**Kick-off: 110 mm micro FPV racing quadcopter**

Club pilots want a small ready-built quadcopter to race in halls and gardens while they watch its live video in their goggles. Most are beginners, and they will crash it daily. We plan 10,000 a year.

What it must do:
- Race class: 110 mm between diagonally opposite rotor shafts.
- Fit a case pocket of 150 x 150 x 65 mm, with the propellers in any position.
- At most 65 g ready to fly, with full thrust at least twice the weight.
- Hover for 6 minutes on one 3.7 V lithium cell, which is charged off the craft. Draw at most 50 W at full throttle.
- Stand level on a smooth floor with its battery fitted, and take off from there.
- Survive a 12 N upward knock at the end of an arm.
- Send a picture on 5.8 GHz with at most 25 mW of transmitter output. The picture must hold at 50 m in the open, also when the craft banks.
- Stop its rotors when the 2.4 GHz control signal is lost.
- Take its settings through a micro-B USB lead.
- Bear damp grass, and a parked car at 60 °C.
- Let an owner change a motor with a soldering iron and a small screwdriver.

Factory cost should stay under 35 US dollars with the battery, and without the hand-held radio and goggles. Beginners won't pay more than about twice that.

We are a small maker of hobby aircraft. We neither stock nor cut carbon-fibre laminate. Final assembly is by hand, with soldering irons and straight screwdrivers, so every screw must be in plain reach when its turn comes.

## Design

**What the weight and the knocks ask for**

I budget 57 g: 43 g of craft, of which the cell's guard and the feet's thick soles take 4 g, and 14 g of cell. The frame plate and battery plug may bring it to 60 g, so I size for that. Twice the weight is 120 g of thrust, or 30 g a rotor. A hover takes 15 g a rotor.

The frame's hard case is the 12 N knock, over twenty times the craft's weight.

**Four rotors round a clear nose**

With the arms in a plus, one rotor would turn right ahead of the lens. I set them in a square X, with shafts at ±38.9 mm both ways, 77.8 mm apart. The 55 mm propellers leave 22.8 mm between neighbouring discs and sweep 133 mm overall.

A 65 mm propeller of the same shape would also fit the pocket. At the same speed it needs (65/55)^5 = 2.3 times the torque, about 3.9 mN m, which is too near the motor's stall at 5.

**Brushed motors, for the price**

Brushless motors last longer, but each needs a three-phase bridge of six switches, 24 in all. A brushed motor needs one. The cost aim decides: four coreless 8520 motors, 8.5 x 20 mm, each driving its propeller directly.

At 0.64 mN m an ampere and 2.7 A, a motor gives the 1.7 mN m that its propeller takes at about 30,000 rpm. I expect 35 g of lift from each, 140 g in all. That is 5.3 W at the shaft, above the seller's nominal 3 W, so full throttle is for bursts, and how long the winding bears it has to be measured. A hover takes about 1.5 W.

Diagonal pairs turn alike, so there are two hands of propeller, moulded in nylon, which bears the strain of a press fit. Their 0.97 mm bores go on 1.0 mm shafts. The front pair is black and the rear pair red.

**A frame without carbon**

A moulded ABS frame of equal stiffness would be about 3.4 mm thick, some 20% heavier, and would need a mould. Woven glass-epoxy, routed from sheet, wins. The arms run along the weave.

Each arm is 8 mm wide and 1.6 mm thick. The knock acts 33.1 mm from the root: 12 x 33.1 / (8 x 1.6²/6) = 116 MPa, about a third of what the laminate stands. At 1.0 mm it would be 298 MPa, with a quarter of the stiffness. The arm yields about 1 mm for each 5 N.

A 1 mm top plate, of the same laminate, stands on four turned aluminium posts 11 mm high and protects the electronics.

**Holding motors that get hit**

Glue would hold the motors but spoil the repair. Each can sits in a rubber grommet whose 8.1 mm bore grips it with 0.4 mm of interference, damps it, and lets it slip in a crash. A rubber foot stretches over the can's base, with a channel for the two leads. Grommets and feet are pressed in shut moulds.

**Where the battery goes**

Between the plates there are 22.5 mm from post to post, and the cell is 34 mm wide. So it hangs below. A pack 8 mm thick would, with its guard and strap, reach past the feet and carry the craft. I take a flat 500 mAh cell, 4 mm thick, on two 0.5 mm rubber pads. Its underside is 4.7 mm above the floor, the strap 3.7 mm, the guard below it 2.7 mm, and the battery lead about 3.4 mm. The cell sits 4 mm aft of centre to balance the camera.

With a bare cell and soles 2.2 mm thick, the strap would hang only 0.7 mm above the floor, and the arms yield 2.4 mm when a landing puts 12 N on each foot. So the soles are 5.2 mm thick. A harder landing, or one that slips the motors in their grommets, still reaches the guard. A stone 3 mm across that strikes with 100 N would press on a bare cell with 14 MPa, and a crushed lithium cell can catch fire. So a guard of the top plate's 1 mm laminate, 32 x 50 mm, lies under the strap, which grips the cell itself. Two foam pads, 1 mm thick like the strap, keep the guard's ends off the cell. I estimate that it spreads such a blow over 200 mm², which leaves 0.5 MPa. Its corners are rounded to clear the battery lead. Glue over the strap's width holds it, so that it isn't left off when the cell is changed.

The cell gives 30 x 0.5 = 15 A, and 30 A in bursts. On a full cell each motor would take up to 3.2 A, and with about 0.7 A for the electronics full throttle would come to 13.5 A. The controller holds it to 11.5 A. With all rotors blocked, a full cell drives about 4.2 V / (0.117 + 0.055 ohm) = 24 A through the motors. The BT3.0 plug has the same ratings as the cell. A jam after a crash can outlast a burst and overheat the cell, so the controller must measure the cell's current and stop the rotors when it stays well above what they take turning at that throttle. The delay has to be tested, since a false stop drops the craft.

**A camera that stands by itself**

The camera and transmitter boards stand upright at the nose, 2.5 mm apart, joined by pin headers and backed by two brass spacers. The transmitter's tongue enters a slot in the lower plate with a dab of hot-melt. Two keys enter slots in the top plate's prongs, and the prongs lie on the board's ears. No bracket is needed. The lens screws into a moulded ABS holder, whose thread is tapped afterwards, and is locked with glue once focused.

**An antenna for banked turns**

A quarter-wave wire is cheaper, but it is plane-polarised and fades as the craft banks. Three sloping lobes on a coaxial stem send a circular wave. Each is a loop of about 52 mm, one wavelength at 5.8 GHz. They are stamped from 0.2 mm brass strip and copper plated. The transmitter gives 13 dBm, or 20 mW, without an amplifier.

**Controller, leads and stopping**

The controller lies on two foam pads 1.5 mm thick, and the 1 mm strap passes between them. Its switches turn off when the craft is disarmed or the signal is lost. Unplugging the cell isolates everything, so there is no power switch.

The motor leads run twisted under the arms, round their edges, and onto pads on the board's top side. A motor can be changed with the board left on its tape. Soldering them saves eight contacts. The 20 AWG battery lead loops out at the tail and runs forward beside the cell to a socket at the nose. The receiver is taped under the top plate, with its aerial led aft. Loops in its lead and the camera's give slack for service.

**Closing the frame from below**

The antenna overhangs the two front top screws, out of a straight driver's reach. So the posts are screwed to the top plate on the bench. The order is:
1. Grommets, motors and feet.
2. Controller and motor leads.
3. Camera, complete with its antenna.
4. Top plate with posts and receiver, slid over the camera's keys.
5. Four countersunk screws from below, then the cell pads over them.
6. Propellers, cell, strap, guard and plug.

To change a motor, the owner takes off the battery, peels the pads, takes out the four screws, lifts the top off the camera's keys and draws it aft.

**Check against the brief**

- 110 mm diagonal: met.
- Case pocket: met, 133 x 133 x 61 mm, up to the tips of the antenna.
- 65 g: not shown, since a budget of 57 to 60 g with the cell's guard and the thick soles leaves only 5 to 8 g. The drawn pieces have to be summed and a craft weighed.
- Thrust twice the weight: 140/60 = 2.3 by estimate, while the cell's open-circuit voltage is at least 3.3 V + 11.5 A x 0.055 ohm = 3.9 V. Below that the thrust falls; to be tested down to a nearly empty cell.
- 6 minutes: to be tested. Without the guard and the thick soles, at 56 g, a hover would take 3 to 5 A, and 0.5 Ah would last 10 to 6 minutes with nothing held back. At 60 g it takes about (60/56)^1.5 = 1.11 times the power, or 3.3 to 5.5 A, which leaves 9 to 5.4 minutes. The upper end of that current falls short. If a hover takes over 5 A, the craft must get lighter or carry a cell of more capacity.
- Charging off the craft: met, the cell unplugs and comes out of its strap.
- 50 W: unchecked, full throttle would take 13.5 A x 3.7 V = 50 W at the cell's nominal voltage, right at the limit, and a full cell might go over it. So the controller holds the throttle back on a full cell, to the 2.7 A at which a motor lifts 35 g. With the 2.0 V that the motor generates at 30,000 rpm, that is a mean of 2.7 A x 0.47 ohm + 2.0 V = 3.3 V at each motor. The craft then draws at most (4 x 2.7 + 0.7) x 4.2 V = 48 W; to be tested.
- Standing level with the battery: met for feet, cell, guard and strap. The battery lead is bent by hand and has about 3.4 mm below it; to be checked on each craft. A hard landing still reaches the guard, and how hard a one the guarded cell bears is to be tested with drops onto stones. Thick soles also lever harder on the feet's rings, so whether the feet and the glued guard stay on in a skid is to be tested too.
- 12 N knock: met for the plain arm, at 116 MPa against about 345. Not shown at the countersunk post holes, 38 mm from the knock, where the peak stress has to be worked out. How far the motor slips in its grommet is to be tested.
- Daily crashes: not shown; lens, antenna and arms have to go through repeated ones.
- 25 mW: 20 mW nominal; to be tested, as are the reach of 50 m and the picture in banks.
- Stop on signal loss: provided for; to be tested on each craft.
- Micro-B USB: provided for, with the socket at the tail; to be tested. A thick plug may push the battery lead aside.
- Damp and 60 °C: to be tested, since neither boards nor motors are sealed. I estimate that a moist, warm propeller slips just above the motor's stall torque. A soaked one slips at about 2.6 mN m, above flight torque but below stall; if it slips as the rotor spins up, the fit must change. The boards need a coat of lacquer, which isn't in the model yet. Whether a charged cell may lie at 60 °C must be asked of its maker.
- Motor change: met by layout, though the cell pads must be peeled.
- Screws in plain reach: met, in the order above.
- 35 dollars: not costed; parts, moulds and hand work have to be priced at 10,000 a year. Brushed motors, routed sheet, soldered leads and the bracket-free camera serve it.

Other trade-offs: the cell has no cut-out, which would drop the craft in flight, so the controller only watches its voltage. The camera sensor's and radio chip's connections must be checked against their datasheets before boards are ordered.

Stopping blocked rotors is missed: the controller in the model below senses no current. The sensing circuit and its place on the board, the limit at each throttle and the delay have to be worked out. The craft can't be released until blocked rotors stop by themselves and the guarded cell has stood its drops.

design.py (build123d, millimetres) builds the pieces and their assembly, and ends with product, the parts list, where each made piece names the folder of its shop programs. Its other words: bodies: what moves as one, the first standing still; joins: how the copies of a body hold; joints: a tree, each at 0 in the pose drawn; cables: drawn only; order: each copy with the way it comes from, and how far; show: about six seconds of the product at work; in_place: wound, tied or threaded where it sits; yearly: how many are made in a year; spec: the ratings, loads, sizes and flows of such a product; drives: what moves each axis; balances: it walks, flies, swims or balances. Part 1 of 2:

FILE: design.py
"""Micro FPV racing quadcopter, 110 mm, with four brushed motors. The nose points to -y."""

import math

from build123d import *


ON_BASE = (Align.CENTER, Align.CENTER, Align.MIN)
SIDES = (-1, 1)
UP, DOWN, FORE, AFT = [0, 0, 1], [0, 0, -1], [0, -1, 0], [0, 1, 0]

# Rotors: name, bearing of the arm from +x, hand (+1 anticlockwise from above), blade angle at rest
WHEELBASE = 110
ARM_REACH = WHEELBASE / 2
ROTORS = [("front right", 225, 1, -37), ("front left", 315, -1, 53), ("rear left", 45, 1, -39), ("rear right", 135, -1, 28)]

# X plate
PLATE_Z, PLATE_T = 9.2, 1.6
WEAVE_ANGLE = 45  # the plate's own axes, and with them the weave, run along the arms
DECK_Z = PLATE_Z + PLATE_T
ARM_W = 8
RING_D, RING_BORE = 14.4, 11
LUG_D, LUG_W, LUG_ANGLES = 16, 4.4, (-120, -60, 0, 60, 120)
NOSE_Y, NOSE_W, TAIL_Y, TAIL_W = -21, 20, 20.3, 14
ROOT_X, ROOT_Y = 12.7, 18.2
WING_W, WING_L = 31.2, 12
PLATE_R, CROOK_R, ROOT_R, BLEND_R = 0.8, 1.2, 2, 3
FAIRING_R = 5  # where the tail runs into the arms
CAMERA_SLOT_L, CAMERA_SLOT_W = 7.6, 1  # for the transmitter's tongue

# Posts and their screws
POST_X, POST_Y = 13, 11
POST_D, POST_L, WAIST_D, WAIST_L = 3.5, 11, 2.6, 3
POST_CHAMFER, POST_CORE, POST_THREAD_L = 0.15, 1.6, 4
SCREW_D, SCREW_PITCH, SCREW_L, SCREW_HOLE = 2, 0.4, 4, 2.2
HEAD_D, HEAD_H = 3.5, 1.3  # JIS B 1111 pan head, M2
SINK_D, SINK_HEAD_D, SINK_SCREW_L = 3.2, 3, 5  # JCIS 10-70 countersunk head, M2, flush over the cell
POSTS = [(sx * POST_X, sy * POST_Y) for sy in SIDES for sx in SIDES]

# Top plate
TOP_Z, TOP_T = DECK_Z + POST_L, 1.0
TOP_W, TOP_WAIST_W, TOP_WAIST_Y, TOP_SHOULDER_Y = 30.4, 24.2, 6, 9
TOP_TAIL_Y, TOP_CORNER_R = 17.4, 3.5
NOTCH_W, NOTCH_Y = 7.6, 14.4
PRONG_Y, PRONG_TIP_X, PRONG_ROOT_Y = -20.2, 12.2, -12.4
BAY_W, BAY_Y = 20.8, -14.3
NIB_X, NIB_W, KEEPER_X = 2.2, 2, 12  # the nib backs the transmitter below its upper spacer, and a slot in each prong takes one of its keys
WINDOW_R = 0.55
BIG_DIAMOND, SMALL_DIAMOND, DIAMOND_X, DIAMOND_Y = (12.4, 9.4), (8, 6.8), 5, 6.4
ARROW_X, ARROW_TIP_X, ARROW_Y, ARROW_H = 6.5, 11.2, 13.6, 5.2
ROUND_WINDOW_Y, ROUND_WINDOW_D = 10.4, 3.7

# Motor, 8520 coreless
MOTOR_Z, CAN_D, CAN_L, CAN_WALL = 5.2, 8.5, 20, 0.35  # on thick soles, so that the arms can yield before the guard touches
CAN_BORE = CAN_D - 2 * CAN_WALL
BOSS_D, BOSS_H, VENT_D, VENT_R = 2.8, 0.8, 0.9, 2.9
CRIMP_W, CRIMP_H = 0.6, 2.8
SHAFT_D, SHAFT_OUT, SHAFT_Z = 1, 4, 0.9
TUBE_D, BUSH_D, BUSH_L, TUBE_Z = 2.2, 1.7, 1.6, 5.4
MAGNET_D, MAGNET_Z, MAGNET_L = 6.4, 5.8, 12.6
CUP_D, CUP_BORE, CUP_Z, CUP_L = 7.5, 6.7, 4, 14.6
DISC_T, COMMUTATOR_D, COMMUTATOR_Z = 1, 1.6, 1.8
CAP_H, CAP_FLOOR, CAP_WALL = 3.4, 0.9, 0.7
BRUSH_T, BRUSH_H, BRUSH_Z = 0.1, 0.8, 2.2

# Grommet and foot
GROMMET_D, GROMMET_BORE, GROMMET_TOP_D = 16.2, 8.1, 10
GROMMET_RIM, GROMMET_H, GROMMET_CROWN, GROMMET_RELIEF = 0.8, 2.8, 0.3, 0.3
SKIRT_D, SKIRT_RIM, SKIRT_H = 13.4, 0.5, 1.2
FOOT_D, FOOT_H, FOOT_R, CHANNEL_W = 9.5, 7, 0.5, 1.4
FOOT_BORE, FOOT_LEAD = 7.7, 0.3  # a closed ring, stretched 10% on the can, which holds over 3 N

# Propeller. Blade rows: radius, leading edge, trailing edge, pitch angle, thickness
PROP_Z, HUB_D, HUB_H, BLADE_Z = 26.4, 3.9, 7, 3.6
HUB_DOME, HUB_BAND, HUB_DRAFT, PROP_LEAD = 1.7, 1.5, 1, 0.3
PROP_BORE, PROP_BORE_L = 0.97, MOTOR_Z + CAN_L + BOSS_H + SHAFT_OUT - PROP_Z  # reamed; moist and warm it still bears the motor's stall torque. The shaft stops on its floor
BLADE_ROWS = [(1, 1.3, -1.3, 28, 1.1), (3, 1.9, -1.9, 27, 1.0), (6, 2.5, -2.8, 24, 0.9), (10, 3.0, -3.5, 21, 0.8),
              (14, 3.2, -3.8, 18, 0.8), (18, 3.1, -3.7, 16, 0.75), (22, 2.7, -3.2, 14, 0.7), (25, 2.1, -2.5, 13, 0.7),
              (26.7, 1.4, -1.7, 12, 0.65), (27.5, 0.6, -0.8, 12, 0.6)]
BLADE_LAND, BLADE_CAMBER = 0.35, 0.025

# Flight controller; the leads' lands in its own coordinates. All but the battery's lie on its top side, clear of the tape
FC_W, FC_L, FC_T, FC_R, FC_Y = 20.6, 32, 1.0, 1, 3
PAD_W, PAD_L, PAD_T, PAD_R, PAD_YS = 12, 6, 1.5, 1, (-7.5, 12)  # foam tape; the strap passes between the two
FC_Z = DECK_Z + PAD_T
LEAD_PAD, LEAD_HOLE, LEAD_LAND, POWER_HOLE, POWER_LAND = (1.4, 1.6), 0.7, 1.4, 1.4, 2.4
MOTOR_PADS = {"front right": [(-9.0, -12.6), (-7.2, -12.6)], "front left": [(9.0, -12.6), (7.2, -12.6)],
              "rear left": [(9.0, 9.6), (7.2, 9.6)], "rear right": [(-9.0, 9.6), (-7.2, 9.6)]}
POWER_HOLES = [(-7.2, 14.2), (-4.4, 14.2)]
CAMERA_PADS = [(-0.9, -14.6), (0.9, -14.6)]
RADIO_PADS = [(9.0, -2), (9.0, -0.1), (9.0, 1.8)]
USB_X = 2

# Camera and video transmitter; their own origins lie on the lens axis
CAMERA_W, CAMERA_H, CAMERA_T = 18.4, 17.2, 0.8
LENS_Z = DECK_Z + CAMERA_H / 2  # both boards stand on the X plate
CAMERA_Y, STACK_GAP = -19, 2.5
VTX_Y = CAMERA_Y + STACK_GAP
VTX_BACK_Y = VTX_Y + CAMERA_T
EAR_X, EAR_D, EAR_HOLE, EAR_NECK = 12, 4.4, 2.4, 3
EAR_Y = TOP_Z - LENS_Z - EAR_D / 2  # the prongs lie on the ears
KEY_X, KEY_TOP = 11.2, 3.8  # the keys stand in the prongs' slots
EYELET_D, EYELET_WALL, EYELET_HEAD_D, EYELET_L = 2.3, 0.15, 4, 1
TAB_W, TAB_H = 4.8, 4
TONGUE_W, TONGUE_H, TONGUE_LEAD = 6.2, 1.5, 0.4
HEADER_PITCH, HEADER_PIN, HEADER_W, HEADER_HOLE, HEADER_LAND, HEADER_TAIL = 1.27, 0.4, 1.6, 0.65, 1.0, 0.4
HEADERS = [((8.1, -1.3), 90), ((0, -7.5), 0)]
SPACER_D, SPACERS = 2, [(-5.8, -2), (2, 6.2)]  # behind the lens holder's walls, opposite the headers
SUPPLY_HOLES = [(0.9, -4.6), (-0.9, -4.6)]
HOLDER_W, HOLDER_H, HOLDER_WALL, HOLDER_DRAFT, HOLDER_R = 12.2, 3.2, 1.0, 3, 0.3
BARREL_AF, BARREL_H, BARREL_FACETS = 9.8, 6.8, 12
LENS_THREAD, LENS_PITCH = 8, 0.5  # M8 x 0.5 board lens mount
HOLDER_SCREWS = [(-4.4, 4.4), (4.4, -4.4)]
PEG_D, PEG_L, PEG_HOLE, HOLDER_PEGS = 0.8, 0.7, 0.9, [(5.5, 5.5), (-5.5, -5.5)]  # they centre the holder on the sensor
HOLDER_BOSS_D, HOLDER_PILOT, HOLDER_PILOT_L, HOLDER_SCREW_HOLE = 2.6, 0.8, 2.7, 1.3
TAPPING_D, TAPPING_L, TAPPING_HEAD_D, TAPPING_HEAD_H = 1, 3, 1.9, 0.8
IMAGE_Z, BACK_FOCUS = 0.4, 3  # the sensor's image plane over the board, and the lens behind which it lies
LENS_BACK, LENS_L, RIM_D, RIM_L, RIM_BORE, GLASS_D = IMAGE_Z + BACK_FOCUS, 12, 10, 4, 7.4, 3.6

JACKET_D, BRAID_D, DIELECTRIC_D, CORE_D = 2.5, 2, 1.5, 0.5
STEM_Y = VTX_BACK_Y + BRAID_D / 2
JACKET_Z, JACKET_TOP, BRAID_Z, FEED_Z, CORE_TOP = LENS_Z + CAMERA_H / 2 + TAB_H, 49.2, 28.6, 26.8, 56.3
FLARE_D = 3.2
MOUND_W, MOUND_L, MOUND_H = 4, 3, 1  # solder on the tab
LOBE_Z, LOBE_T, LOBE_W, LOBE_R = 51.1, 0.2, 0.9, 14
LOBE_SLOPE, LOBE_SWEEP, LOBE_RISE, LOBE_BEND_R, LOBE_K = 40, 100, 2.9, 0.3, 0.43
LOBE_FOLD, LOBE_CORNER_R = 0.9, 1.4
EYE_D, EYE_HOLE, SADDLE_D, SADDLE_FROM, SADDLE_TO = 1.5, 0.6, 3.6, -85, 17
LOBE_BEARINGS = (10, 130, 250)
BEAD_D = 1.6

# Receiver, cell, strap and plug
RX_W, RX_L, RX_T, RX_X, RX_Y = 20, 10, 0.8, -0.6, 10.6
SLEEVE_W, SLEEVE_L, SLEEVE_H, SLEEVE_T = 18, 10.8, 3.2, 0.2
RX_Z = TOP_Z - PAD_T - SLEEVE_H / 2
RX_PIN_X, RX_PIN_L, RX_PITCH = 9, 2.2, 2
LEAD_D, POWER_D, AERIAL_D = 0.8, 1.7, 0.9  # 28 and 20 AWG
CELL_W, CELL_L, CELL_T, CELL_R, CELL_HEAD = 34, 50, 4, 1.8, 3.4
CELL_Y = 4  # it balances the camera
GRIP_W, GRIP_L, GRIP_T, GRIP_Y = 30, 10, 0.5, 14  # over the bottom screws
CELL_Z = PLATE_Z - GRIP_T - CELL_T
GUARD_W, GUARD_T, GUARD_R, GUARD_PAD_Y = 32, 1, 6, 17  # under the strap, with a pad at each end; its round corners clear the battery lead
STRAP_W, STRAP_T, STRAP_R, STRAP_Y, LAP_X = 10, 1, 0.8, 1, -11.5  # round the cell's centre; the lap lies on the right flank
# BT3.0 plug and socket. The socket hangs on its lead; with a cell under the plate it lies ahead of the nose, where fingers reach the plug
SOCKET_X, SOCKET_Y, SOCKET_Z, SOCKET_L, SOCKET_W, SOCKET_H = -2.5, -26.5, 6.7, 7.5, 7.4, 4
FLANGE_L, FLANGE_W = 1.4, 8.8
PLUG_PITCH, PLUG_IN, PLUG_OUT, PLUG_KEY, PLUG_GRIP, SOCKET_WALL = 3, 4.5, 7, 0.8, 0.04, 0.5
RIB_W, RIB_H, RIB_PITCH, RIBS = 0.8, 0.3, 1.8, 3

# Ways of the leads, one row a strand. At the feet (inner side, then outer) and in the twist x runs outward from the motor; at the arms' roots the +x side is given
WAYS_Z = 3  # the heights of the ways and the twist are counted from here
TWIST_X, TWIST_L, TWIST_Y, TWIST_Z, TWIST_R = -10, 16, 2.8, 5.2, 0.42
HALF_TURNS = {"front right": 3, "front left": 4, "rear left": 4, "rear right": 4}
FOOT_WAYS = [[(0, 1.7, 1.8), (0.1, 2.9, 1.6), (-0.5, 5.2, 1.5), (-2.6, 6.7, 2), (-6, 6.1, 3.2), (-9.2, 3.7, 4.7)],
             [(0, -1.7, 1.8), (0.1, -2.9, 1.6), (-0.5, -5.2, 1.5), (-3.4, -6.8, 2.3), (-6.2, -5.3, 3.8), (-7.6, -1, 5.4), (-9.3, 1.6, 5.4)]]
ROOT_WAYS = {-1: [[(17.6, -22, 5.5), (16.9, -18, 5.7), (17.2, -13.4, 5.5), (17, -10, 6.1), (15.3, -7.2, 9), (12.6, -7.3, 10.8), (10.6, -8.4, 11)],
                  [(18.6, -21.4, 4.9), (17.7, -16.6, 4.6), (18.1, -13.4, 5.3), (17.8, -9.4, 6.3), (15.9, -6.4, 8.9), (12, -6.3, 12.3), (9.1, -8, 12.3)]],
             1: [[(17.6, 22, 5.5), (16.9, 18, 5.7), (17.2, 13.4, 5.5), (16.9, 9.8, 6.1), (15, 7.3, 9), (12.5, 8.5, 11.9), (10.6, 10.8, 12)],
                 [(18.7, 21.6, 5), (17.8, 16.6, 4.9), (18.1, 13.4, 5.4), (17.8, 9.4, 6.4), (15.4, 6.6, 9.3), (11, 7.4, 12.7), (8.5, 10.6, 12.5)]]}
TAIL_WAYS = [[(-7.8, 21.7, 10.8), (-7.2, 26.7, 9), (-3.4, 30.2, 5.3), (2.7, 31.2, 2.7), (13.1, 31.8, 2.2), (18.3, 27.6, 1.7), (19.3, 18.1, 1.6)],
             [(-4.4, 21.3, 10.7), (-3.5, 25.5, 9.2), (-0.6, 29.2, 6.7), (4, 31.8, 4.7), (13.8, 32.8, 3.9), (18.7, 27.5, 3.4), (18.1, 17.5, 3.5)]]
NOSE_WAYS = [[(18, -15.2, 1.7), (15.4, -21, 1.3), (10, -23.6, 2.1), (3.7, -24.6, 3)],
             [(18.1, -15.2, 3.5), (16.6, -21.8, 2.7), (10.6, -25.6, 3), (4, -27.4, 3.9)]]
WRAP_YS, LOOP_SAG = (-12.4, -10.6), 0.3  # where the cell's leads, taped back against a pull, leave its wrap
CAMERA_WAY = [(0.6, -9.7, 11.3), (1.6, -4, 14.5), (6.4, -5.5, 17), (6.4, -10.3, 14.6), (4.5, -11.5, 13.2), (2.5, -12.6, 12.4)]  # mirrored for the other strand
RECEIVER_WAYS = [[(9.9, 3.2, 14.1), (9.9, -3, 15.7), (5.2, -4.7, 15.4), (3, -1.4, 13.2), (5.9, 1.1, 11.3)],
                 [(8.3, 7.3, 12.9), (8.7, -1.8, 15.3), (4.7, -3.5, 15.5), (1.6, 0.1, 13.8), (5.1, 3.6, 11.8)],
                 [(7.2, 8.2, 13.2), (7.9, -0.3, 16.5), (3.3, -3.2, 16.4), (0.3, 1, 13.6), (5.3, 4.7, 12)]]
AERIALS = [[(-7.6, 16, 16.2), (-7.2, 24, 15.4), (-6.6, 35, 12.6), (-6, 46.2, 9.4)], [(-8.6, 16, 16.2), (-9.6, 18, 15.4), (-11.6, 19.7, 14.2)]]
COLOURS = {"red": "#d8281e", "blue": "#24487e", "white": "#e8e8e4", "black": "#18181a", "grey": "#77787a"}


def corners_near(sketch, points, reach=0.3):
    """The sketch's corners at these points."""
    return [v for v in sketch.vertices() if any(math.dist((v.X, v.Y), p) < reach for p in points)]


def both_sides(points):
    """A closed outline from its half on +x."""
    return [*points, *[(-x, y) for x, y in reversed(points)]]


def polar(radius, angle):
    return radius * math.cos(math.radians(angle)), radius * math.sin(math.radians(angle))


def on_weave(x, y):
    """A place on the craft, in the X plate's own coordinates."""
    return tuple(Vector(x, y).rotate(Axis.Z, WEAVE_ANGLE))[:2]


def x_plate_outline():
    """As it lies in the craft."""
    with BuildSketch() as outline:
        Polygon(*both_sides([(NOSE_W / 2, NOSE_Y), (ROOT_X, -ROOT_Y), (WING_L, -WING_L), (WING_L / 2, -WING_L / 2), (WING_L / 2, WING_L / 2),
                             (WING_L, WING_L), (ROOT_X, ROOT_Y), (TAIL_W / 2, TAIL_Y)]), align=None)
        Rectangle(WING_W, WING_L)
        for _, bearing, _, _ in ROTORS[:2]:
            Rectangle(WHEELBASE, ARM_W, rotation=bearing)
        with BuildSketch(mode=Mode.PRIVATE) as ring:
            Circle(RING_D / 2)
            for angle in LUG_ANGLES:
                Rectangle(LUG_D, LUG_W, rotation=angle, align=(Align.MIN, Align.CENTER))
            Circle(LUG_D / 2, mode=Mode.INTERSECT)
        with PolarLocations(ARM_REACH, 4, start_angle=45):
            add(ring.sketch)
        from_motor = lambda v: min(math.dist((v.X, v.Y), polar(ARM_REACH, r[1])) for r in ROTORS)
        fillet([v for v in outline.vertices() if abs(from_motor(v) - RING_D / 2) < 0.01], PLATE_R)
        crooks, tips = (both_sides([(x, side * WING_L / 2) for side in SIDES]) for x in (WING_L / 2 + ARM_W / math.sqrt(2), WING_W / 2))
        fillet(corners_near(outline, crooks), CROOK_R)
        fillet(corners_near(outline, tips), PLATE_R)
        fillet(corners_near(outline, both_sides([(ROOT_X, -ROOT_Y)]), 0.5), ROOT_R)
        fillet(corners_near(outline, both_sides([(ROOT_X, ROOT_Y)]), 0.5), FAIRING_R)
        fillet([v for v in outline.vertices() if abs(v.X) < ROOT_X and min(abs(v.Y - NOSE_Y), abs(v.Y - TAIL_Y)) < 0.01], BLEND_R)
        with PolarLocations(ARM_REACH, 4, start_angle=45):
            Circle(RING_BORE / 2, mode=Mode.SUBTRACT)
        with Locations((0, VTX_Y + CAMERA_T / 2)):
            SlotOverall(CAMERA_SLOT_L, CAMERA_SLOT_W, mode=Mode.SUBTRACT)
    return outline.sketch


def make_x_plate():
    outline = x_plate_outline()
    with BuildPart() as plate:
        with BuildSketch():
            add(outline, rotation=WEAVE_ANGLE)
        extrude(amount=PLATE_T)
        with Locations(*[Location(on_weave(*post), (180, 0, 0)) for post in POSTS]):
            CounterSinkHole(SCREW_HOLE / 2, SINK_D / 2, PLATE_T, counter_sink_angle=90)
    return plate.part


def make_top_plate():
    edge, waist = TOP_W / 2, TOP_WAIST_W / 2
    tip = VTX_BACK_Y + (CAMERA_SLOT_W - CAMERA_T) / 2
    nib = [(NIB_X - NIB_W / 2, BAY_Y), (NIB_X - NIB_W / 2, tip), (NIB_X + NIB_W / 2, tip), (NIB_X + NIB_W / 2, BAY_Y)]
    prong = [(BAY_W / 2, BAY_Y), (BAY_W / 2, PRONG_Y), (PRONG_TIP_X, PRONG_Y)]
    flank = [(edge, PRONG_ROOT_Y), (edge, -TOP_SHOULDER_Y), (waist, -TOP_WAIST_Y), (waist, TOP_WAIST_Y), (edge, TOP_SHOULDER_Y)]
    corner = [(edge, TOP_TAIL_Y)]
    notch = [(NOTCH_W / 2, TOP_TAIL_Y), (NOTCH_W / 2, NOTCH_Y)]
    with BuildPart() as plate:
        with BuildSketch() as outline:
            Polygon(*nib, *both_sides(prong + flank + corner + notch), align=None)
            fillet(corners_near(outline, both_sides(corner)), TOP_CORNER_R)
            fillet(corners_near(outline, both_sides(flank)), ROOT_R)
            fillet(corners_near(outline, nib + both_sides(prong + notch), 0.01), WINDOW_R)
        extrude(amount=TOP_T)
        with BuildSketch() as windows:
            for (w, h), places in ((BIG_DIAMOND, Locations((0, 0))), (SMALL_DIAMOND, GridLocations(2 * DIAMOND_X, 2 * DIAMOND_Y, 2, 2))):
                with places:
                    Polygon((w / 2, 0), (0, h / 2), (-w / 2, 0), (0, -h / 2), align=None)
            for side in SIDES:
                Polygon(*[(side * ARROW_X, ARROW_Y - ARROW_H / 2), (side * ARROW_TIP_X, ARROW_Y), (side * ARROW_X, ARROW_Y + ARROW_H / 2)][::side], align=None)
            fillet(windows.vertices(), WINDOW_R)
            with Locations((0, ROUND_WINDOW_Y)):
                Circle(ROUND_WINDOW_D / 2)
            with Locations(*POSTS):
                Circle(SCREW_HOLE / 2)
            with Locations(*[(side * BAY_W / 2, VTX_Y + CAMERA_T / 2) for side in SIDES]):
                SlotOverall(2 * KEEPER_X - BAY_W, CAMERA_SLOT_W)
        extrude(amount=TOP_T, mode=Mode.SUBTRACT)
    return plate.part


def make_post():
    barrel = (POST_L - WAIST_L) / 2
    with BuildPart() as post:
        Cylinder(POST_D / 2, POST_L, align=ON_BASE)
        chamfer(post.edges().filter_by(GeomType.CIRCLE), POST_CHAMFER)
        with BuildSketch(Plane.XY.offset(barrel)):
            Circle(POST_D)
            Circle(WAIST_D / 2, mode=Mode.SUBTRACT)
        extrude(amount=WAIST_L, mode=Mode.SUBTRACT)
        Cylinder(POST_CORE / 2, POST_L, align=ON_BASE, mode=Mode.SUBTRACT)
        with Locations((0, 0, 0), (0, 0, POST_L - POST_THREAD_L)):
            Cylinder(SCREW_D / 2, POST_THREAD_L, align=ON_BASE, mode=Mode.SUBTRACT)
    return post.part


def cross_recess(d, top, depth):
    with BuildPart() as recess:
        for plane in (Plane.XZ, Plane.YZ):
            with BuildSketch(plane):
                Polygon((-d / 2, top), (-d / 8, top - depth), (d / 8, top - depth), (d / 2, top), align=None)
            extrude(amount=d / 8, both=True)
    return recess.part


def pan_screw(d, length, head_d, head_h, point):
    """A cross-recessed pan head screw; the head bears on z = 0."""
    with BuildPart() as screw:
        Cylinder(head_d / 2, head_h, align=ON_BASE)
        fillet(screw.edges().sort_by(Axis.Z)[-1], head_h * 0.6)
        with BuildSketch(Plane.XZ):
            Polygon((0, 0), (0, -length), (d / 2 - point, -length), (d / 2, 2 * point - length), (d / 2, 0), align=None)
        revolve(axis=Axis.Z)
        add(cross_recess(d, head_h, 0.75 * head_h), mode=Mode.SUBTRACT)
    return screw.part


def make_top_screw():
    return pan_screw(SCREW_D, SCREW_L, HEAD_D, HEAD_H, 0.15)


def make_bottom_screw():
    """z = 0 is the top of its countersunk head."""
    rim, neck = (SINK_D - SINK_HEAD_D) / 2, (SINK_D - SCREW_D) / 2
    with BuildPart() as screw:
        with BuildSketch(Plane.XZ) as section:
            Polygon((0, 0), (0, -SINK_SCREW_L), (SCREW_D / 2, -SINK_SCREW_L), (SCREW_D / 2, -neck), (SINK_HEAD_D / 2, -rim), (SINK_HEAD_D / 2, 0), align=None)
            chamfer(corners_near(section, [(SCREW_D / 2, -SINK_SCREW_L)]), 0.15)
        revolve(axis=Axis.Z)
        add(cross_recess(SCREW_D, 0, neck), mode=Mode.SUBTRACT)
    return screw.part


def make_holder_screw():
    return pan_screw(TAPPING_D, TAPPING_L, TAPPING_HEAD_D, TAPPING_HEAD_H, 0.35)


def make_grommet():
    """z = 0 is the underside of the X plate."""
    bore, neck, top = GROMMET_BORE / 2, RING_BORE / 2, PLATE_T + GROMMET_H
    rim, crest = (GROMMET_D / 2, PLATE_T + GROMMET_RIM), (GROMMET_TOP_D / 2, top)
    with BuildPart() as grommet:
        with BuildSketch(Plane.XZ) as section:
            with BuildLine():
                Polyline(crest, (bore, top), (bore, -SKIRT_H), (GROMMET_TOP_D / 2, -SKIRT_H), (SKIRT_D / 2, -SKIRT_RIM), (SKIRT_D / 2, 0),
                         (neck, 0), (neck, PLATE_T), (RING_D / 2, PLATE_T), (GROMMET_D / 2, PLATE_T + GROMMET_RELIEF), rim)
                SagittaArc(rim, crest, -GROMMET_CROWN)
            make_face()
            chamfer([v for v in section.vertices() if abs(v.X - bore) < 0.01], 0.3)
        revolve(axis=Axis.Z)
    return grommet.part


def make_foot():
    """A closed ring round the can, on two soles; the leads leave by the channel between them."""
    with BuildPart() as foot:
        Cylinder(FOOT_D / 2, FOOT_H, align=ON_BASE)
        fillet(foot.edges().sort_by(Axis.Z)[0], FOOT_R)
        with Locations((0, 0, MOTOR_Z)):
            Cylinder(FOOT_BORE / 2, FOOT_H, align=ON_BASE, mode=Mode.SUBTRACT)
        chamfer(foot.faces().sort_by(Axis.Z)[-1].inner_wires()[0].edges(), FOOT_LEAD)
        Box(CHANNEL_W, 2 * FOOT_D, MOTOR_Z, align=ON_BASE, mode=Mode.SUBTRACT)
    return foot.part


def sleeve(outer, inner, z, length):
    """A plain tube on the z axis."""
    with BuildPart() as tube:
        with BuildSketch(Plane.XY.offset(z)):
            Circle(outer / 2)
            Circle(inner / 2, mode=Mode.SUBTRACT)
        extrude(amount=length)
    return tube.part


def make_motor_can():
    with BuildPart() as can:
        Cylinder(CAN_D / 2, CAN_L, align=ON_BASE)
        fillet(can.edges().sort_by(Axis.Z)[-1], 0.5)
        Cylinder(BOSS_D / 2, CAN_L + BOSS_H, align=ON_BASE)
        Cylinder(CAN_BORE / 2, CAN_L - CAN_WALL, align=ON_BASE, mode=Mode.SUBTRACT)
        add(sleeve(TUBE_D, BUSH_D, TUBE_Z, CAN_L - TUBE_Z))
        Cylinder(BUSH_D / 2, CAN_L + BOSS_H, align=ON_BASE, mode=Mode.SUBTRACT)
        with Locations((0, 0, CAN_L)):
            with PolarLocations(VENT_R, 2, start_angle=60):
                Cylinder(VENT_D / 2, 1, mode=Mode.SUBTRACT)
        with PolarLocations(CAN_D / 2, 4, start_angle=60):
            Box(1, CRIMP_W, CRIMP_H, align=ON_BASE, mode=Mode.SUBTRACT)
    return can.part


def make_motor_magnet():
    return sleeve(MAGNET_D, TUBE_D, MAGNET_Z, MAGNET_L)


def make_motor_bush():
    return sleeve(BUSH_D, SHAFT_D + 0.03, 0, BUSH_L)


def make_motor_brush_cap():
    with BuildPart() as cap:
        Cylinder(CAN_BORE / 2, CAP_H, align=ON_BASE)
        with Locations((0, 0, CAP_FLOOR)):
            Cylinder(CAN_BORE / 2 - CAP_WALL, CAP_H, align=ON_BASE, mode=Mode.SUBTRACT)
        with Locations((0, 0, BRUSH_Z)):
            with PolarLocations(COMMUTATOR_D / 2 + 0.02, 2):
                Box(BRUSH_T, CAN_BORE / 2 + 0.5, BRUSH_H, align=(Align.MIN, Align.MIN, Align.MIN))
        Cylinder(CAN_BORE / 2, CAP_H, align=ON_BASE, mode=Mode.INTERSECT)
    return cap.part


def make_motor_shaft():
    with BuildPart() as shaft:
        with Locations((0, 0, SHAFT_Z)):
            Cylinder(SHAFT_D / 2, CAN_L + BOSS_H + SHAFT_OUT - SHAFT_Z, align=ON_BASE)
        chamfer(shaft.edges().filter_by(GeomType.CIRCLE), 0.15)
        with Locations((0, 0, COMMUTATOR_Z)):
            Cylinder(COMMUTATOR_D / 2, TUBE_Z - COMMUTATOR_Z - 0.1, align=ON_BASE)
        with Locations((0, 0, CUP_Z)):
            Cylinder(CUP_BORE / 2, DISC_T, align=ON_BASE)
    return shaft.part


def make_motor_winding():
    return sleeve(CUP_D, CUP_BORE, CUP_Z, CUP_L)


def blade_height(row, y):
    """The blade's mean line at y across the chord."""
    _, lead, trail, pitch, _ = row
    return BLADE_Z + y * math.tan(math.radians(pitch)) + 4 * BLADE_CAMBER * (lead - y) * (y - trail) / (lead - trail)


def propeller(hand):
    """Two blades along x on a domed hub; hand +1 lifts when it turns anticlockwise."""
    sections = []
    for row in BLADE_ROWS:
        radius, lead, trail, _, thickness = row
        stations = ((trail, BLADE_LAND), ((lead + trail) / 2, thickness), (lead, BLADE_LAND))
        back, face = ([(hand * y, blade_height(row, y) + side * t / 2) for y, t in stations] for side in (1, -1))
        with BuildSketch(Plane.YZ.offset(radius)) as section:
            with BuildLine():
                Bezier(back[0], Vector(back[1]) * 2 - (Vector(back[0]) + Vector(back[2])) / 2, back[2])
                Line(back[2], face[2])
                Bezier(face[2], Vector(face[1]) * 2 - (Vector(face[0]) + Vector(face[2])) / 2, face[0])
                Line(face[0], back[0])
            make_face()
        sections.append(section.sketch)
    with BuildPart() as blade:
        loft(sections)
    taper = math.tan(math.radians(HUB_DRAFT))
    low, high = BLADE_Z - HUB_BAND, BLADE_Z + HUB_BAND
    with BuildPart() as prop:
        with BuildSketch(Plane.XZ) as hub:
            Polygon((0, 0), (HUB_D / 2 - low * taper, 0), (HUB_D / 2, low), (HUB_D / 2, high), (HUB_D / 2 - (HUB_H - high) * taper, HUB_H), (0, HUB_H), align=None)
            fillet(hub.vertices().group_by(Axis.Y)[-1].sort_by(Axis.X)[-1], HUB_DOME)
        revolve(axis=Axis.Z)
        with PolarLocations(0, 2):
            add(blade.part)
        Cylinder(PROP_BORE / 2, PROP_BORE_L, align=ON_BASE, mode=Mode.SUBTRACT)
        Cone(PROP_BORE / 2 + PROP_LEAD, PROP_BORE / 2, PROP_LEAD, align=ON_BASE, mode=Mode.SUBTRACT)
    return prop.part


def make_propeller_ccw():
    return propeller(1)


def make_propeller_cw():
    return propeller(-1)


def make_flight_controller():
    with BuildPart() as board:
        with BuildSketch():
            RectangleRounded(FC_W, FC_L, FC_R)
            with Locations(*POWER_HOLES):
                Circle(POWER_HOLE / 2, mode=Mode.SUBTRACT)
        extrude(amount=FC_T)
    return board.part


def header_pins(side):
    """Where the headers' pins pass a board; side -1 for the transmitter, which faces aft."""
    return [[(side * (x + polar(k * HEADER_PITCH, angle)[0]), y + polar(k * HEADER_PITCH, angle)[1]) for k in (-1, 0, 1)] for (x, y), angle in HEADERS]


def make_camera_board():
    with BuildPart() as board:
        with BuildSketch():
            Rectangle(CAMERA_W, CAMERA_H)
            with Locations(*sum(header_pins(1), [])):
                Circle(HEADER_HOLE / 2, mode=Mode.SUBTRACT)
            with Locations(*HOLDER_SCREWS):
                Circle(HOLDER_SCREW_HOLE / 2, mode=Mode.SUBTRACT)
            with Locations(*HOLDER_PEGS):
                Circle(PEG_HOLE / 2, mode=Mode.SUBTRACT)
        extrude(amount=CAMERA_T)
    return board.part


def make_transmitter_board():
    ears, neck = Locations(*[(side * EAR_X, EAR_Y) for side in SIDES]), EAR_Y - EAR_NECK / 2
    with BuildPart() as board:
        with BuildSketch() as outline:
            Rectangle(CAMERA_W, CAMERA_H)
            Polygon(*both_sides([(KEY_X, neck), (KEY_X, KEY_TOP)]), align=None)
            with Locations((0, CAMERA_H / 2)):
                Rectangle(TAB_W, 2 * TAB_H)
            with Locations((0, -CAMERA_H / 2)):
                Rectangle(TONGUE_W, 2 * TONGUE_H)
            with ears:
                Circle(EAR_D / 2)
            crooks = [(TAB_W / 2, CAMERA_H / 2), (CAMERA_W / 2, KEY_TOP), (KEY_X, EAR_Y + EAR_D / 2), (CAMERA_W / 2, neck), (TONGUE_W / 2, -CAMERA_H / 2)]
            fillet(corners_near(outline, both_sides(crooks)), WINDOW_R)
            chamfer(outline.vertices().group_by(Axis.Y)[0] + corners_near(outline, both_sides([(KEY_X, KEY_TOP)])), TONGUE_LEAD)
            with ears:
                Circle(EAR_HOLE / 2, mode=Mode.SUBTRACT)
            with Locations(*sum(header_pins(-1), [])):
                Circle(HEADER_HOLE / 2, mode=Mode.SUBTRACT)
            with Locations(*SUPPLY_HOLES):
                Circle(LEAD_HOLE / 2, mode=Mode.SUBTRACT)
        extrude(amount=CAMERA_T)
    return board.part


def make_eyelet():
    """The flange bears on z = 0."""
    bore = EYELET_D / 2 - EYELET_WALL
    with BuildPart() as eyelet:
        with BuildSketch(Plane.XZ) as section:
            Polygon((bore, EYELET_WALL), (bore, -EYELET_L), (EYELET_D / 2, -EYELET_L), (EYELET_D / 2, 0), (EYELET_HEAD_D / 2, 0), (EYELET_HEAD_D / 2, EYELET_WALL), align=None)
            fillet(corners_near(section, [(bore, EYELET_WALL)], 0.01), EYELET_WALL)
        revolve(axis=Axis.Z)
    return eyelet.part


def make_header():
    with BuildPart() as header:
        Box(3 * HEADER_PITCH, HEADER_W, STACK_GAP)
        with GridLocations(HEADER_PITCH, 0, 3, 1):
            Box(HEADER_PIN, HEADER_PIN, STACK_GAP + 2 * (CAMERA_T + HEADER_TAIL))
    return header.part


def make_board_spacer():
    with BuildPart() as spacer:
        Cylinder(SPACER_D / 2, STACK_GAP)
        chamfer(spacer.edges().filter_by(GeomType.CIRCLE), 0.1)
    return spacer.part


def holder_pegs():
    with BuildPart() as pegs:
        with Locations(*HOLDER_PEGS):
            Cylinder(PEG_D / 2, PEG_L, align=(Align.CENTER, Align.CENTER, Align.MAX))
        chamfer(pegs.edges().group_by(Axis.Z)[0], PEG_D / 4)
    return pegs.part


def holder_outside():
    with BuildPart() as body:
        with BuildSketch():
            RectangleRounded(HOLDER_W, HOLDER_W, 0.6)
        extrude(amount=HOLDER_H, taper=HOLDER_DRAFT)
        with BuildSketch(Plane.XY.offset(HOLDER_H)):
            RegularPolygon(BARREL_AF / 2, BARREL_FACETS, major_radius=False)
        extrude(amount=BARREL_H - HOLDER_H, taper=1)
        fillet(body.faces().filter_by(Axis.Z).sort_by(Axis.Z)[1].inner_wires()[0].edges(), HOLDER_R)
    return body.part


def holder_inside():
    """The room for the sensor, and the screws' pilot holes."""
    with BuildPart() as room:
        with BuildSketch() as outline:
            Rectangle(HOLDER_W - 2 * HOLDER_WALL, HOLDER_W - 2 * HOLDER_WALL)
            for x, y in HOLDER_SCREWS:
                with Locations((x + math.copysign(HOLDER_BOSS_D / 2, x), y + math.copysign(HOLDER_BOSS_D / 2, y))):
                    RectangleRounded(2 * HOLDER_BOSS_D, 2 * HOLDER_BOSS_D, HOLDER_BOSS_D / 2, mode=Mode.SUBTRACT)
            fillet([v for v in outline.vertices() if max(abs(v.X), abs(v.Y)) > HOLDER_W / 2 - HOLDER_WALL - 0.01], 2 * HOLDER_R)
        extrude(amount=HOLDER_H - HOLDER_WALL, taper=HOLDER_DRAFT)
        fillet(room.faces().sort_by(Axis.Z)[-1].edges(), HOLDER_R)
        with Locations(*HOLDER_SCREWS):
            Cylinder(HOLDER_PILOT / 2, HOLDER_PILOT_L, align=ON_BASE)
        fillet(room.edges().group_by(Axis.Z)[-1], HOLDER_R)
    return room.part


def make_lens_holder():
    with BuildPart() as holder:
        add(holder_outside())
        add(holder_inside(), mode=Mode.SUBTRACT)
        add(holder_pegs())
        Cylinder(LENS_THREAD / 2, BARREL_H, align=ON_BASE, mode=Mode.SUBTRACT)
    return holder.part


def make_lens():
    """z = 0 is its back."""
    with BuildPart() as lens:
        with BuildSketch(Plane.XZ) as section:
            Polygon((0, 0), (LENS_THREAD / 2, 0), (LENS_THREAD / 2, LENS_L - RIM_L), (RIM_D / 2, LENS_L - RIM_L), (RIM_D / 2, LENS_L), (RIM_BORE / 2, LENS_L),
                    (RIM_BORE / 2, LENS_L - 0.4), (GLASS_D / 2, LENS_L - 0.9), (GLASS_D / 2, LENS_L - 1.6), (0, LENS_L - 1.6), align=None)
            chamfer(corners_near(section, [(LENS_THREAD / 2, 0)]), 0.3)
            fillet(section.vertices().group_by(Axis.X)[-1], 0.4)
        revolve(axis=Axis.Z)
    return lens.part


def make_lens_glass():
    with BuildPart() as glass:
        with BuildSketch(Plane.XZ):
            with BuildLine():
                Polyline((0, LENS_L - 0.4), (0, LENS_L - 1.6), (GLASS_D / 2, LENS_L - 1.6), (GLASS_D / 2, LENS_L - 0.9))
                TangentArc((0, LENS_L - 0.4), (GLASS_D / 2, LENS_L - 0.9), tangent=(1, 0))
            make_face()
        revolve(axis=Axis.Z)
    return glass.part


def make_coax_jacket():
    return sleeve(JACKET_D, BRAID_D, JACKET_Z, JACKET_TOP - JACKET_Z)


def make_coax_braid():
    """The tinned braid, with its solder fillets on the board's tab and under the lobes."""
    with BuildPart() as braid:
        with BuildSketch(Plane.XZ):
            Polygon((DIELECTRIC_D / 2, BRAID_Z), (BRAID_D / 2, BRAID_Z), (BRAID_D / 2, JACKET_TOP + 0.4), (FLARE_D / 2, LOBE_Z - 0.2), (FLARE_D / 2, LOBE_Z),
                    (BRAID_D / 2, LOBE_Z), (BRAID_D / 2, LOBE_Z + 3 * LOBE_T), (DIELECTRIC_D / 2, LOBE_Z + 3 * LOBE_T), align=None)
        revolve(axis=Axis.Z)
        with BuildSketch(Plane.XY.offset(BRAID_Z)):
            Polygon(*both_sides([(MOUND_W / 2, -BRAID_D / 2), (BRAID_D / 2, JACKET_D / 2)]), align=None)
            Circle(DIELECTRIC_D / 2, mode=Mode.SUBTRACT)
        extrude(amount=MOUND_L)
        fillet(braid.edges().filter_by(Axis.Z).filter_by(lambda e: abs(abs(e.center().X) - BRAID_D / 2) < 0.01 and e.center().Y > 0), MOUND_H)
    return braid.part


def make_solder_mound():
    """On the land of the tab's front face."""
    with BuildPart() as mound:
        Box(MOUND_W, MOUND_L, MOUND_H, align=ON_BASE)
        fillet(mound.edges().filter_by(lambda e: e.center().Z > 0.1), 0.9 * MOUND_H)
    return mound.part


def make_coax_dielectric():
    return sleeve(DIELECTRIC_D, CORE_D, BRAID_Z - 0.5, LOBE_Z + LOBE_RISE - BRAID_Z + 0.5)


def make_coax_core():
    with BuildPart() as core:
        with Locations((0, 0, FEED_Z)):
            Cylinder(CORE_D / 2, CORE_TOP - FEED_Z, align=ON_BASE)
            Box(CORE_D, BRAID_D / 2, 2 * CORE_D, align=(Align.CENTER, Align.MAX, Align.MIN))
    return core.part


def make_solder_bead():
    with BuildPart() as bead:
        Cone(BEAD_D / 2, CORE_D * 0.8, BEAD_D / 2, align=ON_BASE)
        Cylinder(CORE_D / 2, BEAD_D, align=ON_BASE, mode=Mode.SUBTRACT)
    return bead.part


def lobe_ramp_length():
    """From the first bend to the second, along the slope."""
    return LOBE_RISE / math.sin(math.radians(LOBE_SLOPE))


def lobe_spoke():
    """The level spoke along x, with its saddle for the braid."""
    with BuildSketch() as spoke:
        Circle(SADDLE_D / 2)
        Polygon((0, 0), polar(2 * SADDLE_D, SADDLE_FROM), polar(2 * SADDLE_D, SADDLE_TO), align=None, mode=Mode.INTERSECT)
        Polygon((0, -LOBE_W / 2), (LOBE_R, -LOBE_W / 2), (LOBE_R, LOBE_FOLD), (LOBE_R - LOBE_W, LOBE_FOLD), (LOBE_R - LOBE_W, LOBE_W / 2), (0, LOBE_W / 2), align=None)
        Circle(BRAID_D / 2 + 0.02, mode=Mode.SUBTRACT)
        fillet(corners_near(spoke, [(LOBE_R, -LOBE_W / 2), (LOBE_R - LOBE_W, LOBE_W / 2)]), LOBE_T)
    return spoke.sketch


def lobe_bow():
    """The sloping bow and its return leg; y = 0 is the end of the first bend."""
    inner, leg = LOBE_R - LOBE_W, lobe_ramp_length()
    tip, crook = polar(LOBE_R, LOBE_SWEEP), polar(inner, LOBE_SWEEP - math.degrees(LOBE_W / inner) * 1.05)
    with BuildSketch() as bow:
        with BuildLine():
            RadiusArc((LOBE_R, 0), tip, -LOBE_R)
            Polyline(tip, (-LOBE_W / 2, leg), (LOBE_W / 2, leg), crook)
            RadiusArc(crook, (inner, 0), inner)
            Line((inner, 0), (LOBE_R, 0))
        make_face()
        fillet(corners_near(bow, [tip]), LOBE_CORNER_R)
        fillet(corners_near(bow, [crook]), LOBE_CORNER_R - LOBE_W)
    return bow.sketch


def lobe_eye():
    """The level end of the leg, with the eye for the core at the origin."""
    with BuildSketch() as eye:
        Rectangle(LOBE_W, LOBE_FOLD + lobe_ramp_length() * math.cos(math.radians(LOBE_SLOPE)), align=(Align.CENTER, Align.MIN))
        Circle(EYE_D / 2)
        Circle(EYE_HOLE / 2, mode=Mode.SUBTRACT)
    return eye.sketch


def make_antenna_lobe():
    slope, outer = math.radians(LOBE_SLOPE), LOBE_BEND_R + LOBE_T
    ramp = Plane((0, LOBE_FOLD + outer * math.sin(slope), outer * (1 - math.cos(slope))), x_dir=(1, 0, 0), z_dir=(0, -math.sin(slope), math.cos(slope)))
    bends = ((LOBE_R - LOBE_W / 2, LOBE_FOLD, 0), (0, LOBE_FOLD + lobe_ramp_length() * math.cos(slope), LOBE_RISE))
    spoke, bow, eye = lobe_spoke(), lobe_bow(), lobe_eye()
    with BuildPart() as lobe:
        extrude(spoke, LOBE_T, dir=(0, 0, 1))
        extrude(ramp * bow, LOBE_T, dir=ramp.z_dir)
        extrude(Pos(0, 0, LOBE_RISE) * eye, LOBE_T, dir=(0, 0, 1))
        for x, y, z in bends:
            with BuildSketch(Plane.XZ.shift_origin((x, 0, z + LOBE_T / 2)).offset(-y)):
                Rectangle(LOBE_W, LOBE_T)
            revolve(axis=Axis((x, y, z + outer), (1, 0, 0)), revolution_arc=LOBE_SLOPE)
    return lobe.part


def make_receiver():
    """Radio chip, decoder and crystal face down; the header's pins are clipped short."""
    with BuildPart() as receiver:
        with Locations((0, 0, RX_T)):
            Box(RX_W, RX_L, RX_T)
        for x, y, w, l, h in ((-2, -1, 4, 4, 0.9), (3.4, 1.6, 4, 4, 0.9), (-2.4, 3.2, 3.2, 2.5, 0.8), (3, -2.8, 3, 1.6, 1.1), (-7, 0, 2, 1.2, 0.9)):
            with Locations((x, y, RX_T / 2)):
                Box(w, l, h, align=(Align.CENTER, Align.CENTER, Align.MAX))
        with Locations((RX_PIN_X, 0, RX_T / 2)):
            Box(RX_PITCH, 4 * RX_PITCH, 1.4, align=(Align.CENTER, Align.CENTER, Align.MAX))
            with GridLocations(0, RX_PITCH, 1, 4):
                Box(0.5, 0.5, RX_PIN_L, align=(Align.CENTER, Align.CENTER, Align.MAX))
    return receiver.part


def make_receiver_sleeve():
    with BuildPart() as shrink:
        with BuildSketch(Plane.YZ) as section:
            Rectangle(SLEEVE_L, SLEEVE_H)
            fillet(section.vertices().group_by(Axis.Y)[0], 1.2)
            fillet(section.vertices().group_by(Axis.Y)[-1], 0.5)
            offset(amount=-SLEEVE_T, mode=Mode.SUBTRACT)
        extrude(amount=SLEEVE_W / 2, both=True)
    return shrink.part


def pad(width, length, thickness):
    with BuildPart() as sheet:
        with BuildSketch():
            RectangleRounded(width, length, PAD_R)
        extrude(amount=thickness)
    return sheet.part


def make_foam_pad():
    return pad(PAD_W, PAD_L, PAD_T)


def make_cell_pad():
    return pad(GRIP_W, GRIP_L, GRIP_T)


def make_guard_pad():
    """As thick as the strap, beside which it lies."""
    return pad(GRIP_W, GRIP_L, STRAP_T)


def make_cell():
    """Its tabs lie folded under tape at the front end."""
    with BuildPart() as cell:
        with BuildSketch(Plane.XZ.offset(-CELL_L / 2)):
            RectangleRounded(CELL_W, CELL_T, CELL_R, align=(Align.CENTER, Align.MIN))
        extrude(amount=CELL_L - CELL_HEAD)
        chamfer(cell.faces().filter_by(Axis.Y).edges(), 0.4)
        with Locations((0, -CELL_L / 2, CELL_T / 2)):
            Box(CELL_W - 2 * CELL_R, CELL_HEAD, CELL_T - 1, align=(Align.CENTER, Align.MIN, Align.CENTER))
    return cell.part


def make_cell_guard():
    with BuildPart() as guard:
        with BuildSketch():
            RectangleRounded(GUARD_W, CELL_L, GUARD_R)
        extrude(amount=GUARD_T)
    return guard.part


def make_strap():
    """As drawn tight round the cell, the battery lead and the plate's wings; z = 0 is the cell's underside."""
    right, left, deck = -CELL_W / 2, CELL_W / 2 + POWER_D, DECK_Z - CELL_Z
    with BuildSketch() as inside:
        Polygon((right, 0), (left, 0), (left, CELL_T), (WING_W / 2, deck), (-WING_W / 2, deck), (right, CELL_T), align=None)
        fillet(inside.vertices().filter_by(lambda v: v.Y < deck - 0.1), STRAP_R)
    with BuildPart() as strap:
        with BuildSketch(Plane.XZ):
            offset(inside.sketch, 2 * STRAP_T)
            with Locations((LAP_X, 0)):
                Rectangle(CELL_W, 2 * deck, align=(Align.MAX, Align.MIN), mode=Mode.INTERSECT)
            offset(inside.sketch, STRAP_T, mode=Mode.ADD)
            add(inside.sketch, mode=Mode.SUBTRACT)
        extrude(amount=STRAP_W / 2, both=True)
    return strap.part


def plug_section(grip):
    """Two corners are cut off, so that the plug goes in one way only."""
    with BuildSketch() as section:
        Rectangle(SOCKET_W - 2 * SOCKET_WALL, SOCKET_H - 2 * SOCKET_WALL + grip)
        chamfer(section.vertices().group_by(Axis.Y)[0], PLUG_KEY)
    return section.sketch


def make_battery_socket():
    """Its leads enter at x = 0, and its mouth faces +x."""
    with BuildPart() as socket:
        Box(SOCKET_L, SOCKET_W, SOCKET_H, align=(Align.MIN, Align.CENTER, Align.CENTER))
        with Locations((SOCKET_L, 0, 0)):
            Box(FLANGE_L, FLANGE_W, SOCKET_H, align=(Align.MAX, Align.CENTER, Align.CENTER))
        extrude(Plane.YZ.offset(SOCKET_L) * plug_section(0), PLUG_IN, dir=(-1, 0, 0), mode=Mode.SUBTRACT)
        with GridLocations(0, PLUG_PITCH, 1, 2):
            Box(2, POWER_D + 0.2, POWER_D + 0.2, mode=Mode.SUBTRACT)
    return socket.part


def make_cell_plug():
    """x = 0 is the socket's mouth."""
    with BuildPart() as plug:
        extrude(Plane.YZ * plug_section(PLUG_GRIP), PLUG_IN, dir=(-1, 0, 0))
        chamfer(plug.faces().sort_by(Axis.X)[0].edges(), 0.3)
        Box(PLUG_OUT, SOCKET_W, SOCKET_H - 2 * RIB_H, align=(Align.MIN, Align.CENTER, Align.CENTER))
        with Locations(*[(PLUG_OUT - k * RIB_PITCH, 0, 0) for k in range(RIBS)]):
            Box(RIB_W, SOCKET_W, SOCKET_H, align=(Align.MAX, Align.CENTER, Align.CENTER))
        with Locations((PLUG_OUT, 0, 0)):
            with GridLocations(0, PLUG_PITCH, 1, 2):
                Box(2, POWER_D + 0.2, POWER_D + 0.2, mode=Mode.SUBTRACT)
    return plug.part


def at_rotor(rotor, z, angle=None):
    """A place on a rotor's axis; x points outward along the arm, unless an angle is given."""
    return Location((*polar(ARM_REACH, rotor[1]), z), (0, 0, rotor[1] if angle is None else angle))


def cable(d, colour, points, first=None, last=None):
    """A lead on the frame through these points; first and last are its directions at the ends."""
    points = [Vector(p) for p in points]
    steps = [b - a for a, b in zip(points, points[1:])]
    ways = [Vector(first or steps[0]), *[a / a.length**2 + b / b.length**2 for a, b in zip(steps, steps[1:])], Vector(last or steps[-1])]
    return {"d": d, "finish": f"{COLOURS[colour]} rubber", "through": [["frame", [round(v, 2) for v in p], [round(v, 2) for v in w.normalized()]] for p, w in zip(points, ways)]}


def raised(way):
    """A way in the craft's own heights."""
    return [(x, y, z + WAYS_Z) for x, y, z in way]


def on_controller(land, lift=LEAD_D / 2):
    return Vector(land[0], land[1] + FC_Y, FC_Z + FC_T + lift)

def motor_lead(rotor, strand):
    """From the motor's base out of the foot, twisted under the arm, round the arm's edge and onto the controller."""
    name, bearing, hand, _ = rotor
    arm = Plane(at_rotor(rotor, WAYS_Z))
    sx, sy = (math.copysign(1, v) for v in polar(1, bearing))
    inner, start, steps = sx * sy, (strand + HALF_TURNS[name]) % 2, 4 * HALF_TURNS[name]
    turns = [polar(TWIST_R, 180 * start + 45 * k) for k in range(steps + 1)]
    twist = [(TWIST_X - TWIST_L * k / steps, TWIST_Y + y, TWIST_Z + z) for k, (y, z) in enumerate(turns)][1:-1]
    under_arm = [arm.from_local_coords((x, inner * y, z)) for x, y, z in FOOT_WAYS[start] + twist]
    rise = [(sx * x, y, z) for x, y, z in raised(ROOT_WAYS[sy][strand])]
    colour = (("white", "black") if hand > 0 else ("red", "blue"))[strand]
    return cable(LEAD_D, colour, [*under_arm, *rise, on_controller(MOTOR_PADS[name][strand])])


def at_plug(x, strand):
    return SOCKET_X - x, SOCKET_Y - SIDES[strand] * PLUG_PITCH / 2, SOCKET_Z


def battery_lead(strand):
    """From the controller's tail in a loop, then forward beside the cell and inside the strap to the socket."""
    flank = [((CELL_W + POWER_D) / 2, STRAP_Y + y, CELL_Z + (strand + 0.5) * POWER_D) for y in (STRAP_W, STRAP_W / 2, -STRAP_W / 2, -STRAP_W)]
    points = [on_controller(POWER_HOLES[strand], POWER_D / 2), *raised(TAIL_WAYS[strand]), *flank, *raised(NOSE_WAYS[strand]), at_plug(0, strand)]
    return cable(POWER_D, ("red", "black")[strand], points, last=[-1, 0, 0])


def cell_lead(strand):
    """From the cell's flank into its plug; the loop gives the slack to pull it."""
    wrap, plug = Vector(-CELL_W / 2, WRAP_YS[strand], CELL_Z + CELL_T / 2), Vector(at_plug(SOCKET_L + PLUG_OUT, strand))
    radius = (wrap.Y - plug.Y) / 2
    loop = [(wrap + plug) / 2 + (*polar(radius, angle), -LOOP_SAG) for angle in (135, 180, 225)]
    return cable(POWER_D, ("red", "black")[strand], [wrap, *loop, plug], first=[-1, 0, 0], last=[1, 0, 0])


def camera_lead(strand):
    """Its loop lets the camera be lifted out."""
    x, y = SUPPLY_HOLES[strand]
    loop = [(SIDES[strand] * u, v, w) for u, v, w in raised(CAMERA_WAY)]
    return cable(LEAD_D, ("red", "black")[strand], [on_controller(CAMERA_PADS[strand]), *loop, (-x, VTX_BACK_Y, LENS_Z + y)], last=FORE)


def receiver_lead(strand):
    """Its loop lets the top plate be laid aside."""
    pin = (RX_X + RX_PIN_X, RX_Y + (strand - 1.5) * RX_PITCH, RX_Z + RX_T / 2 - RX_PIN_L)
    return cable(LEAD_D, ("black", "red", "white")[strand], [pin, *raised(RECEIVER_WAYS[strand]), on_controller(RADIO_PADS[strand])])


if __name__ == "__main__":
    post, top_screw, bottom_screw = make_post(), make_top_screw(), make_bottom_screw()
    grommet, foot, foam_pad, cell_pad = make_grommet(), make_foot(), make_foam_pad(), make_cell_pad()
    can, magnet, bush, brush_cap = make_motor_can(), make_motor_magnet(), make_motor_bush(), make_motor_brush_cap()
    shaft, winding, ccw, cw = make_motor_shaft(), make_motor_winding(), make_propeller_ccw(), make_propeller_cw()
    header, spacer, eyelet, holder_screw, lobe = make_header(), make_board_spacer(), make_eyelet(), make_holder_screw(), make_antenna_lobe()
    camera = Location((0, CAMERA_Y, LENS_Z), (90, 0, 0))
    optics = camera * Pos(0, 0, CAMERA_T)
    stem = Location((0, STEM_Y, 0))
    assembly = Compound(children=[
        Location((0, 0, PLATE_Z), (0, 0, -WEAVE_ANGLE)) * make_x_plate(),  # X plate-1
        Location((0, 0, TOP_Z)) * make_top_plate(),  # Top plate-1
        *[Location((x, y, DECK_Z)) * post for x, y in POSTS],  # Post
        *[Location((x, y, PLATE_Z), (180, 0, 0)) * bottom_screw for x, y in POSTS],  # Bottom screw
        *[Location((x, y, TOP_Z + TOP_T)) * top_screw for x, y in POSTS],  # Top screw
        *[at_rotor(r, PLATE_Z) * grommet for r in ROTORS],  # Grommet
        *[at_rotor(r, 0) * foot for r in ROTORS],  # Foot
        *[at_rotor(r, MOTOR_Z) * can for r in ROTORS],  # Motor can
        *[at_rotor(r, MOTOR_Z) * magnet for r in ROTORS],  # Motor magnet
        *[at_rotor(r, MOTOR_Z + z) * bush for r in ROTORS for z in (TUBE_Z, CAN_L + BOSS_H - BUSH_L)],  # Motor bush
        *[at_rotor(r, MOTOR_Z) * brush_cap for r in ROTORS],  # Motor brush cap
        *[at_rotor(r, MOTOR_Z) * shaft for r in ROTORS],  # Motor shaft
        *[at_rotor(r, MOTOR_Z) * winding for r in ROTORS],  # Motor winding
        at_rotor(ROTORS[0], PROP_Z, ROTORS[0][3]) * ccw,  # Black propeller CCW-1
        at_rotor(ROTORS[1], PROP_Z, ROTORS[1][3]) * cw,  # Black propeller CW-1
        at_rotor(ROTORS[2], PROP_Z, ROTORS[2][3]) * ccw,  # Red propeller CCW-1
        at_rotor(ROTORS[3], PROP_Z, ROTORS[3][3]) * cw,  # Red propeller CW-1
        *[Location((0, y, DECK_Z)) * foam_pad for y in PAD_YS],  # Foam pad
        Location((0, FC_Y, FC_Z)) * make_flight_controller(),  # Flight controller-1
        camera * make_camera_board(),  # Camera board-1
        Location((0, VTX_Y, LENS_Z), (90, 180, 0)) * make_transmitter_board(),  # Transmitter board-1
        *[camera * Pos(side * EAR_X, EAR_Y, -STACK_GAP) * eyelet for side in SIDES],  # Eyelet
        *[camera * Location((x, y, -STACK_GAP / 2), (0, 0, angle)) * header for (x, y), angle in HEADERS],  # Pin header
        *[camera * Pos(x, y, -STACK_GAP / 2) * spacer for x, y in SPACERS],  # Board spacer
        optics * make_lens_holder(),  # Lens holder-1
        *[camera * Location((x, y, 0), (180, 0, 0)) * holder_screw for x, y in HOLDER_SCREWS],  # Holder screw
        optics * Pos(0, 0, LENS_BACK) * make_lens(),  # Lens-1
        optics * Pos(0, 0, LENS_BACK) * make_lens_glass(),  # Lens glass-1
        stem * make_coax_jacket(),  # Coax jacket-1
        stem * make_coax_braid(),  # Coax braid-1
        stem * make_coax_dielectric(),  # Coax dielectric-1
        stem * make_coax_core(),  # Coax core-1
        Location((0, VTX_Y, BRAID_Z + MOUND_L / 2), (90, 0, 0)) * make_solder_mound(),  # Solder mound-1
        *[stem * Location((0, 0, LOBE_Z + k * LOBE_T), (0, 0, bearing)) * lobe for k, bearing in enumerate(LOBE_BEARINGS)],  # Antenna lobe
        stem * Pos(0, 0, LOBE_Z + LOBE_RISE + 3 * LOBE_T) * make_solder_bead(),  # Solder bead-1
        Location((RX_X, RX_Y, TOP_Z - PAD_T)) * foam_pad,  # Foam pad-3
        Location((RX_X, RX_Y, RX_Z)) * make_receiver(),  # Receiver-1
        Location((RX_X - (RX_W - SLEEVE_W) / 2, RX_Y, RX_Z)) * make_receiver_sleeve(),  # Receiver sleeve-1
        *[Location((0, side * GRIP_Y, PLATE_Z - GRIP_T)) * cell_pad for side in SIDES],  # Cell pad
        Location((0, CELL_Y, CELL_Z)) * make_cell(),  # Cell-1
        Location((0, CELL_Y, CELL_Z - STRAP_T - GUARD_T)) * make_cell_guard(),  # Cell guard-1
        *[Location((0, CELL_Y + side * GUARD_PAD_Y, CELL_Z - STRAP_T)) * make_guard_pad() for side in SIDES],  # Guard pad
        Location((0, STRAP_Y, CELL_Z)) * make_strap(),  # Strap-1
        Location((SOCKET_X, SOCKET_Y, SOCKET_Z), (0, 0, 180)) * make_battery_socket(),  # Battery socket-1
        Location((SOCKET_X - SOCKET_L, SOCKET_Y, SOCKET_Z), (0, 0, 180)) * make_cell_plug(),  # Cell plug-1
    ])

# Two motors of each hand, under one name
MOTOR = "coreless brushed motor 8520, 3.7 V 3 W, 50,000 rpm, shaft 1 x 4"
COAX = "coaxial cable RG316, 30 mm, stripped and tinned"
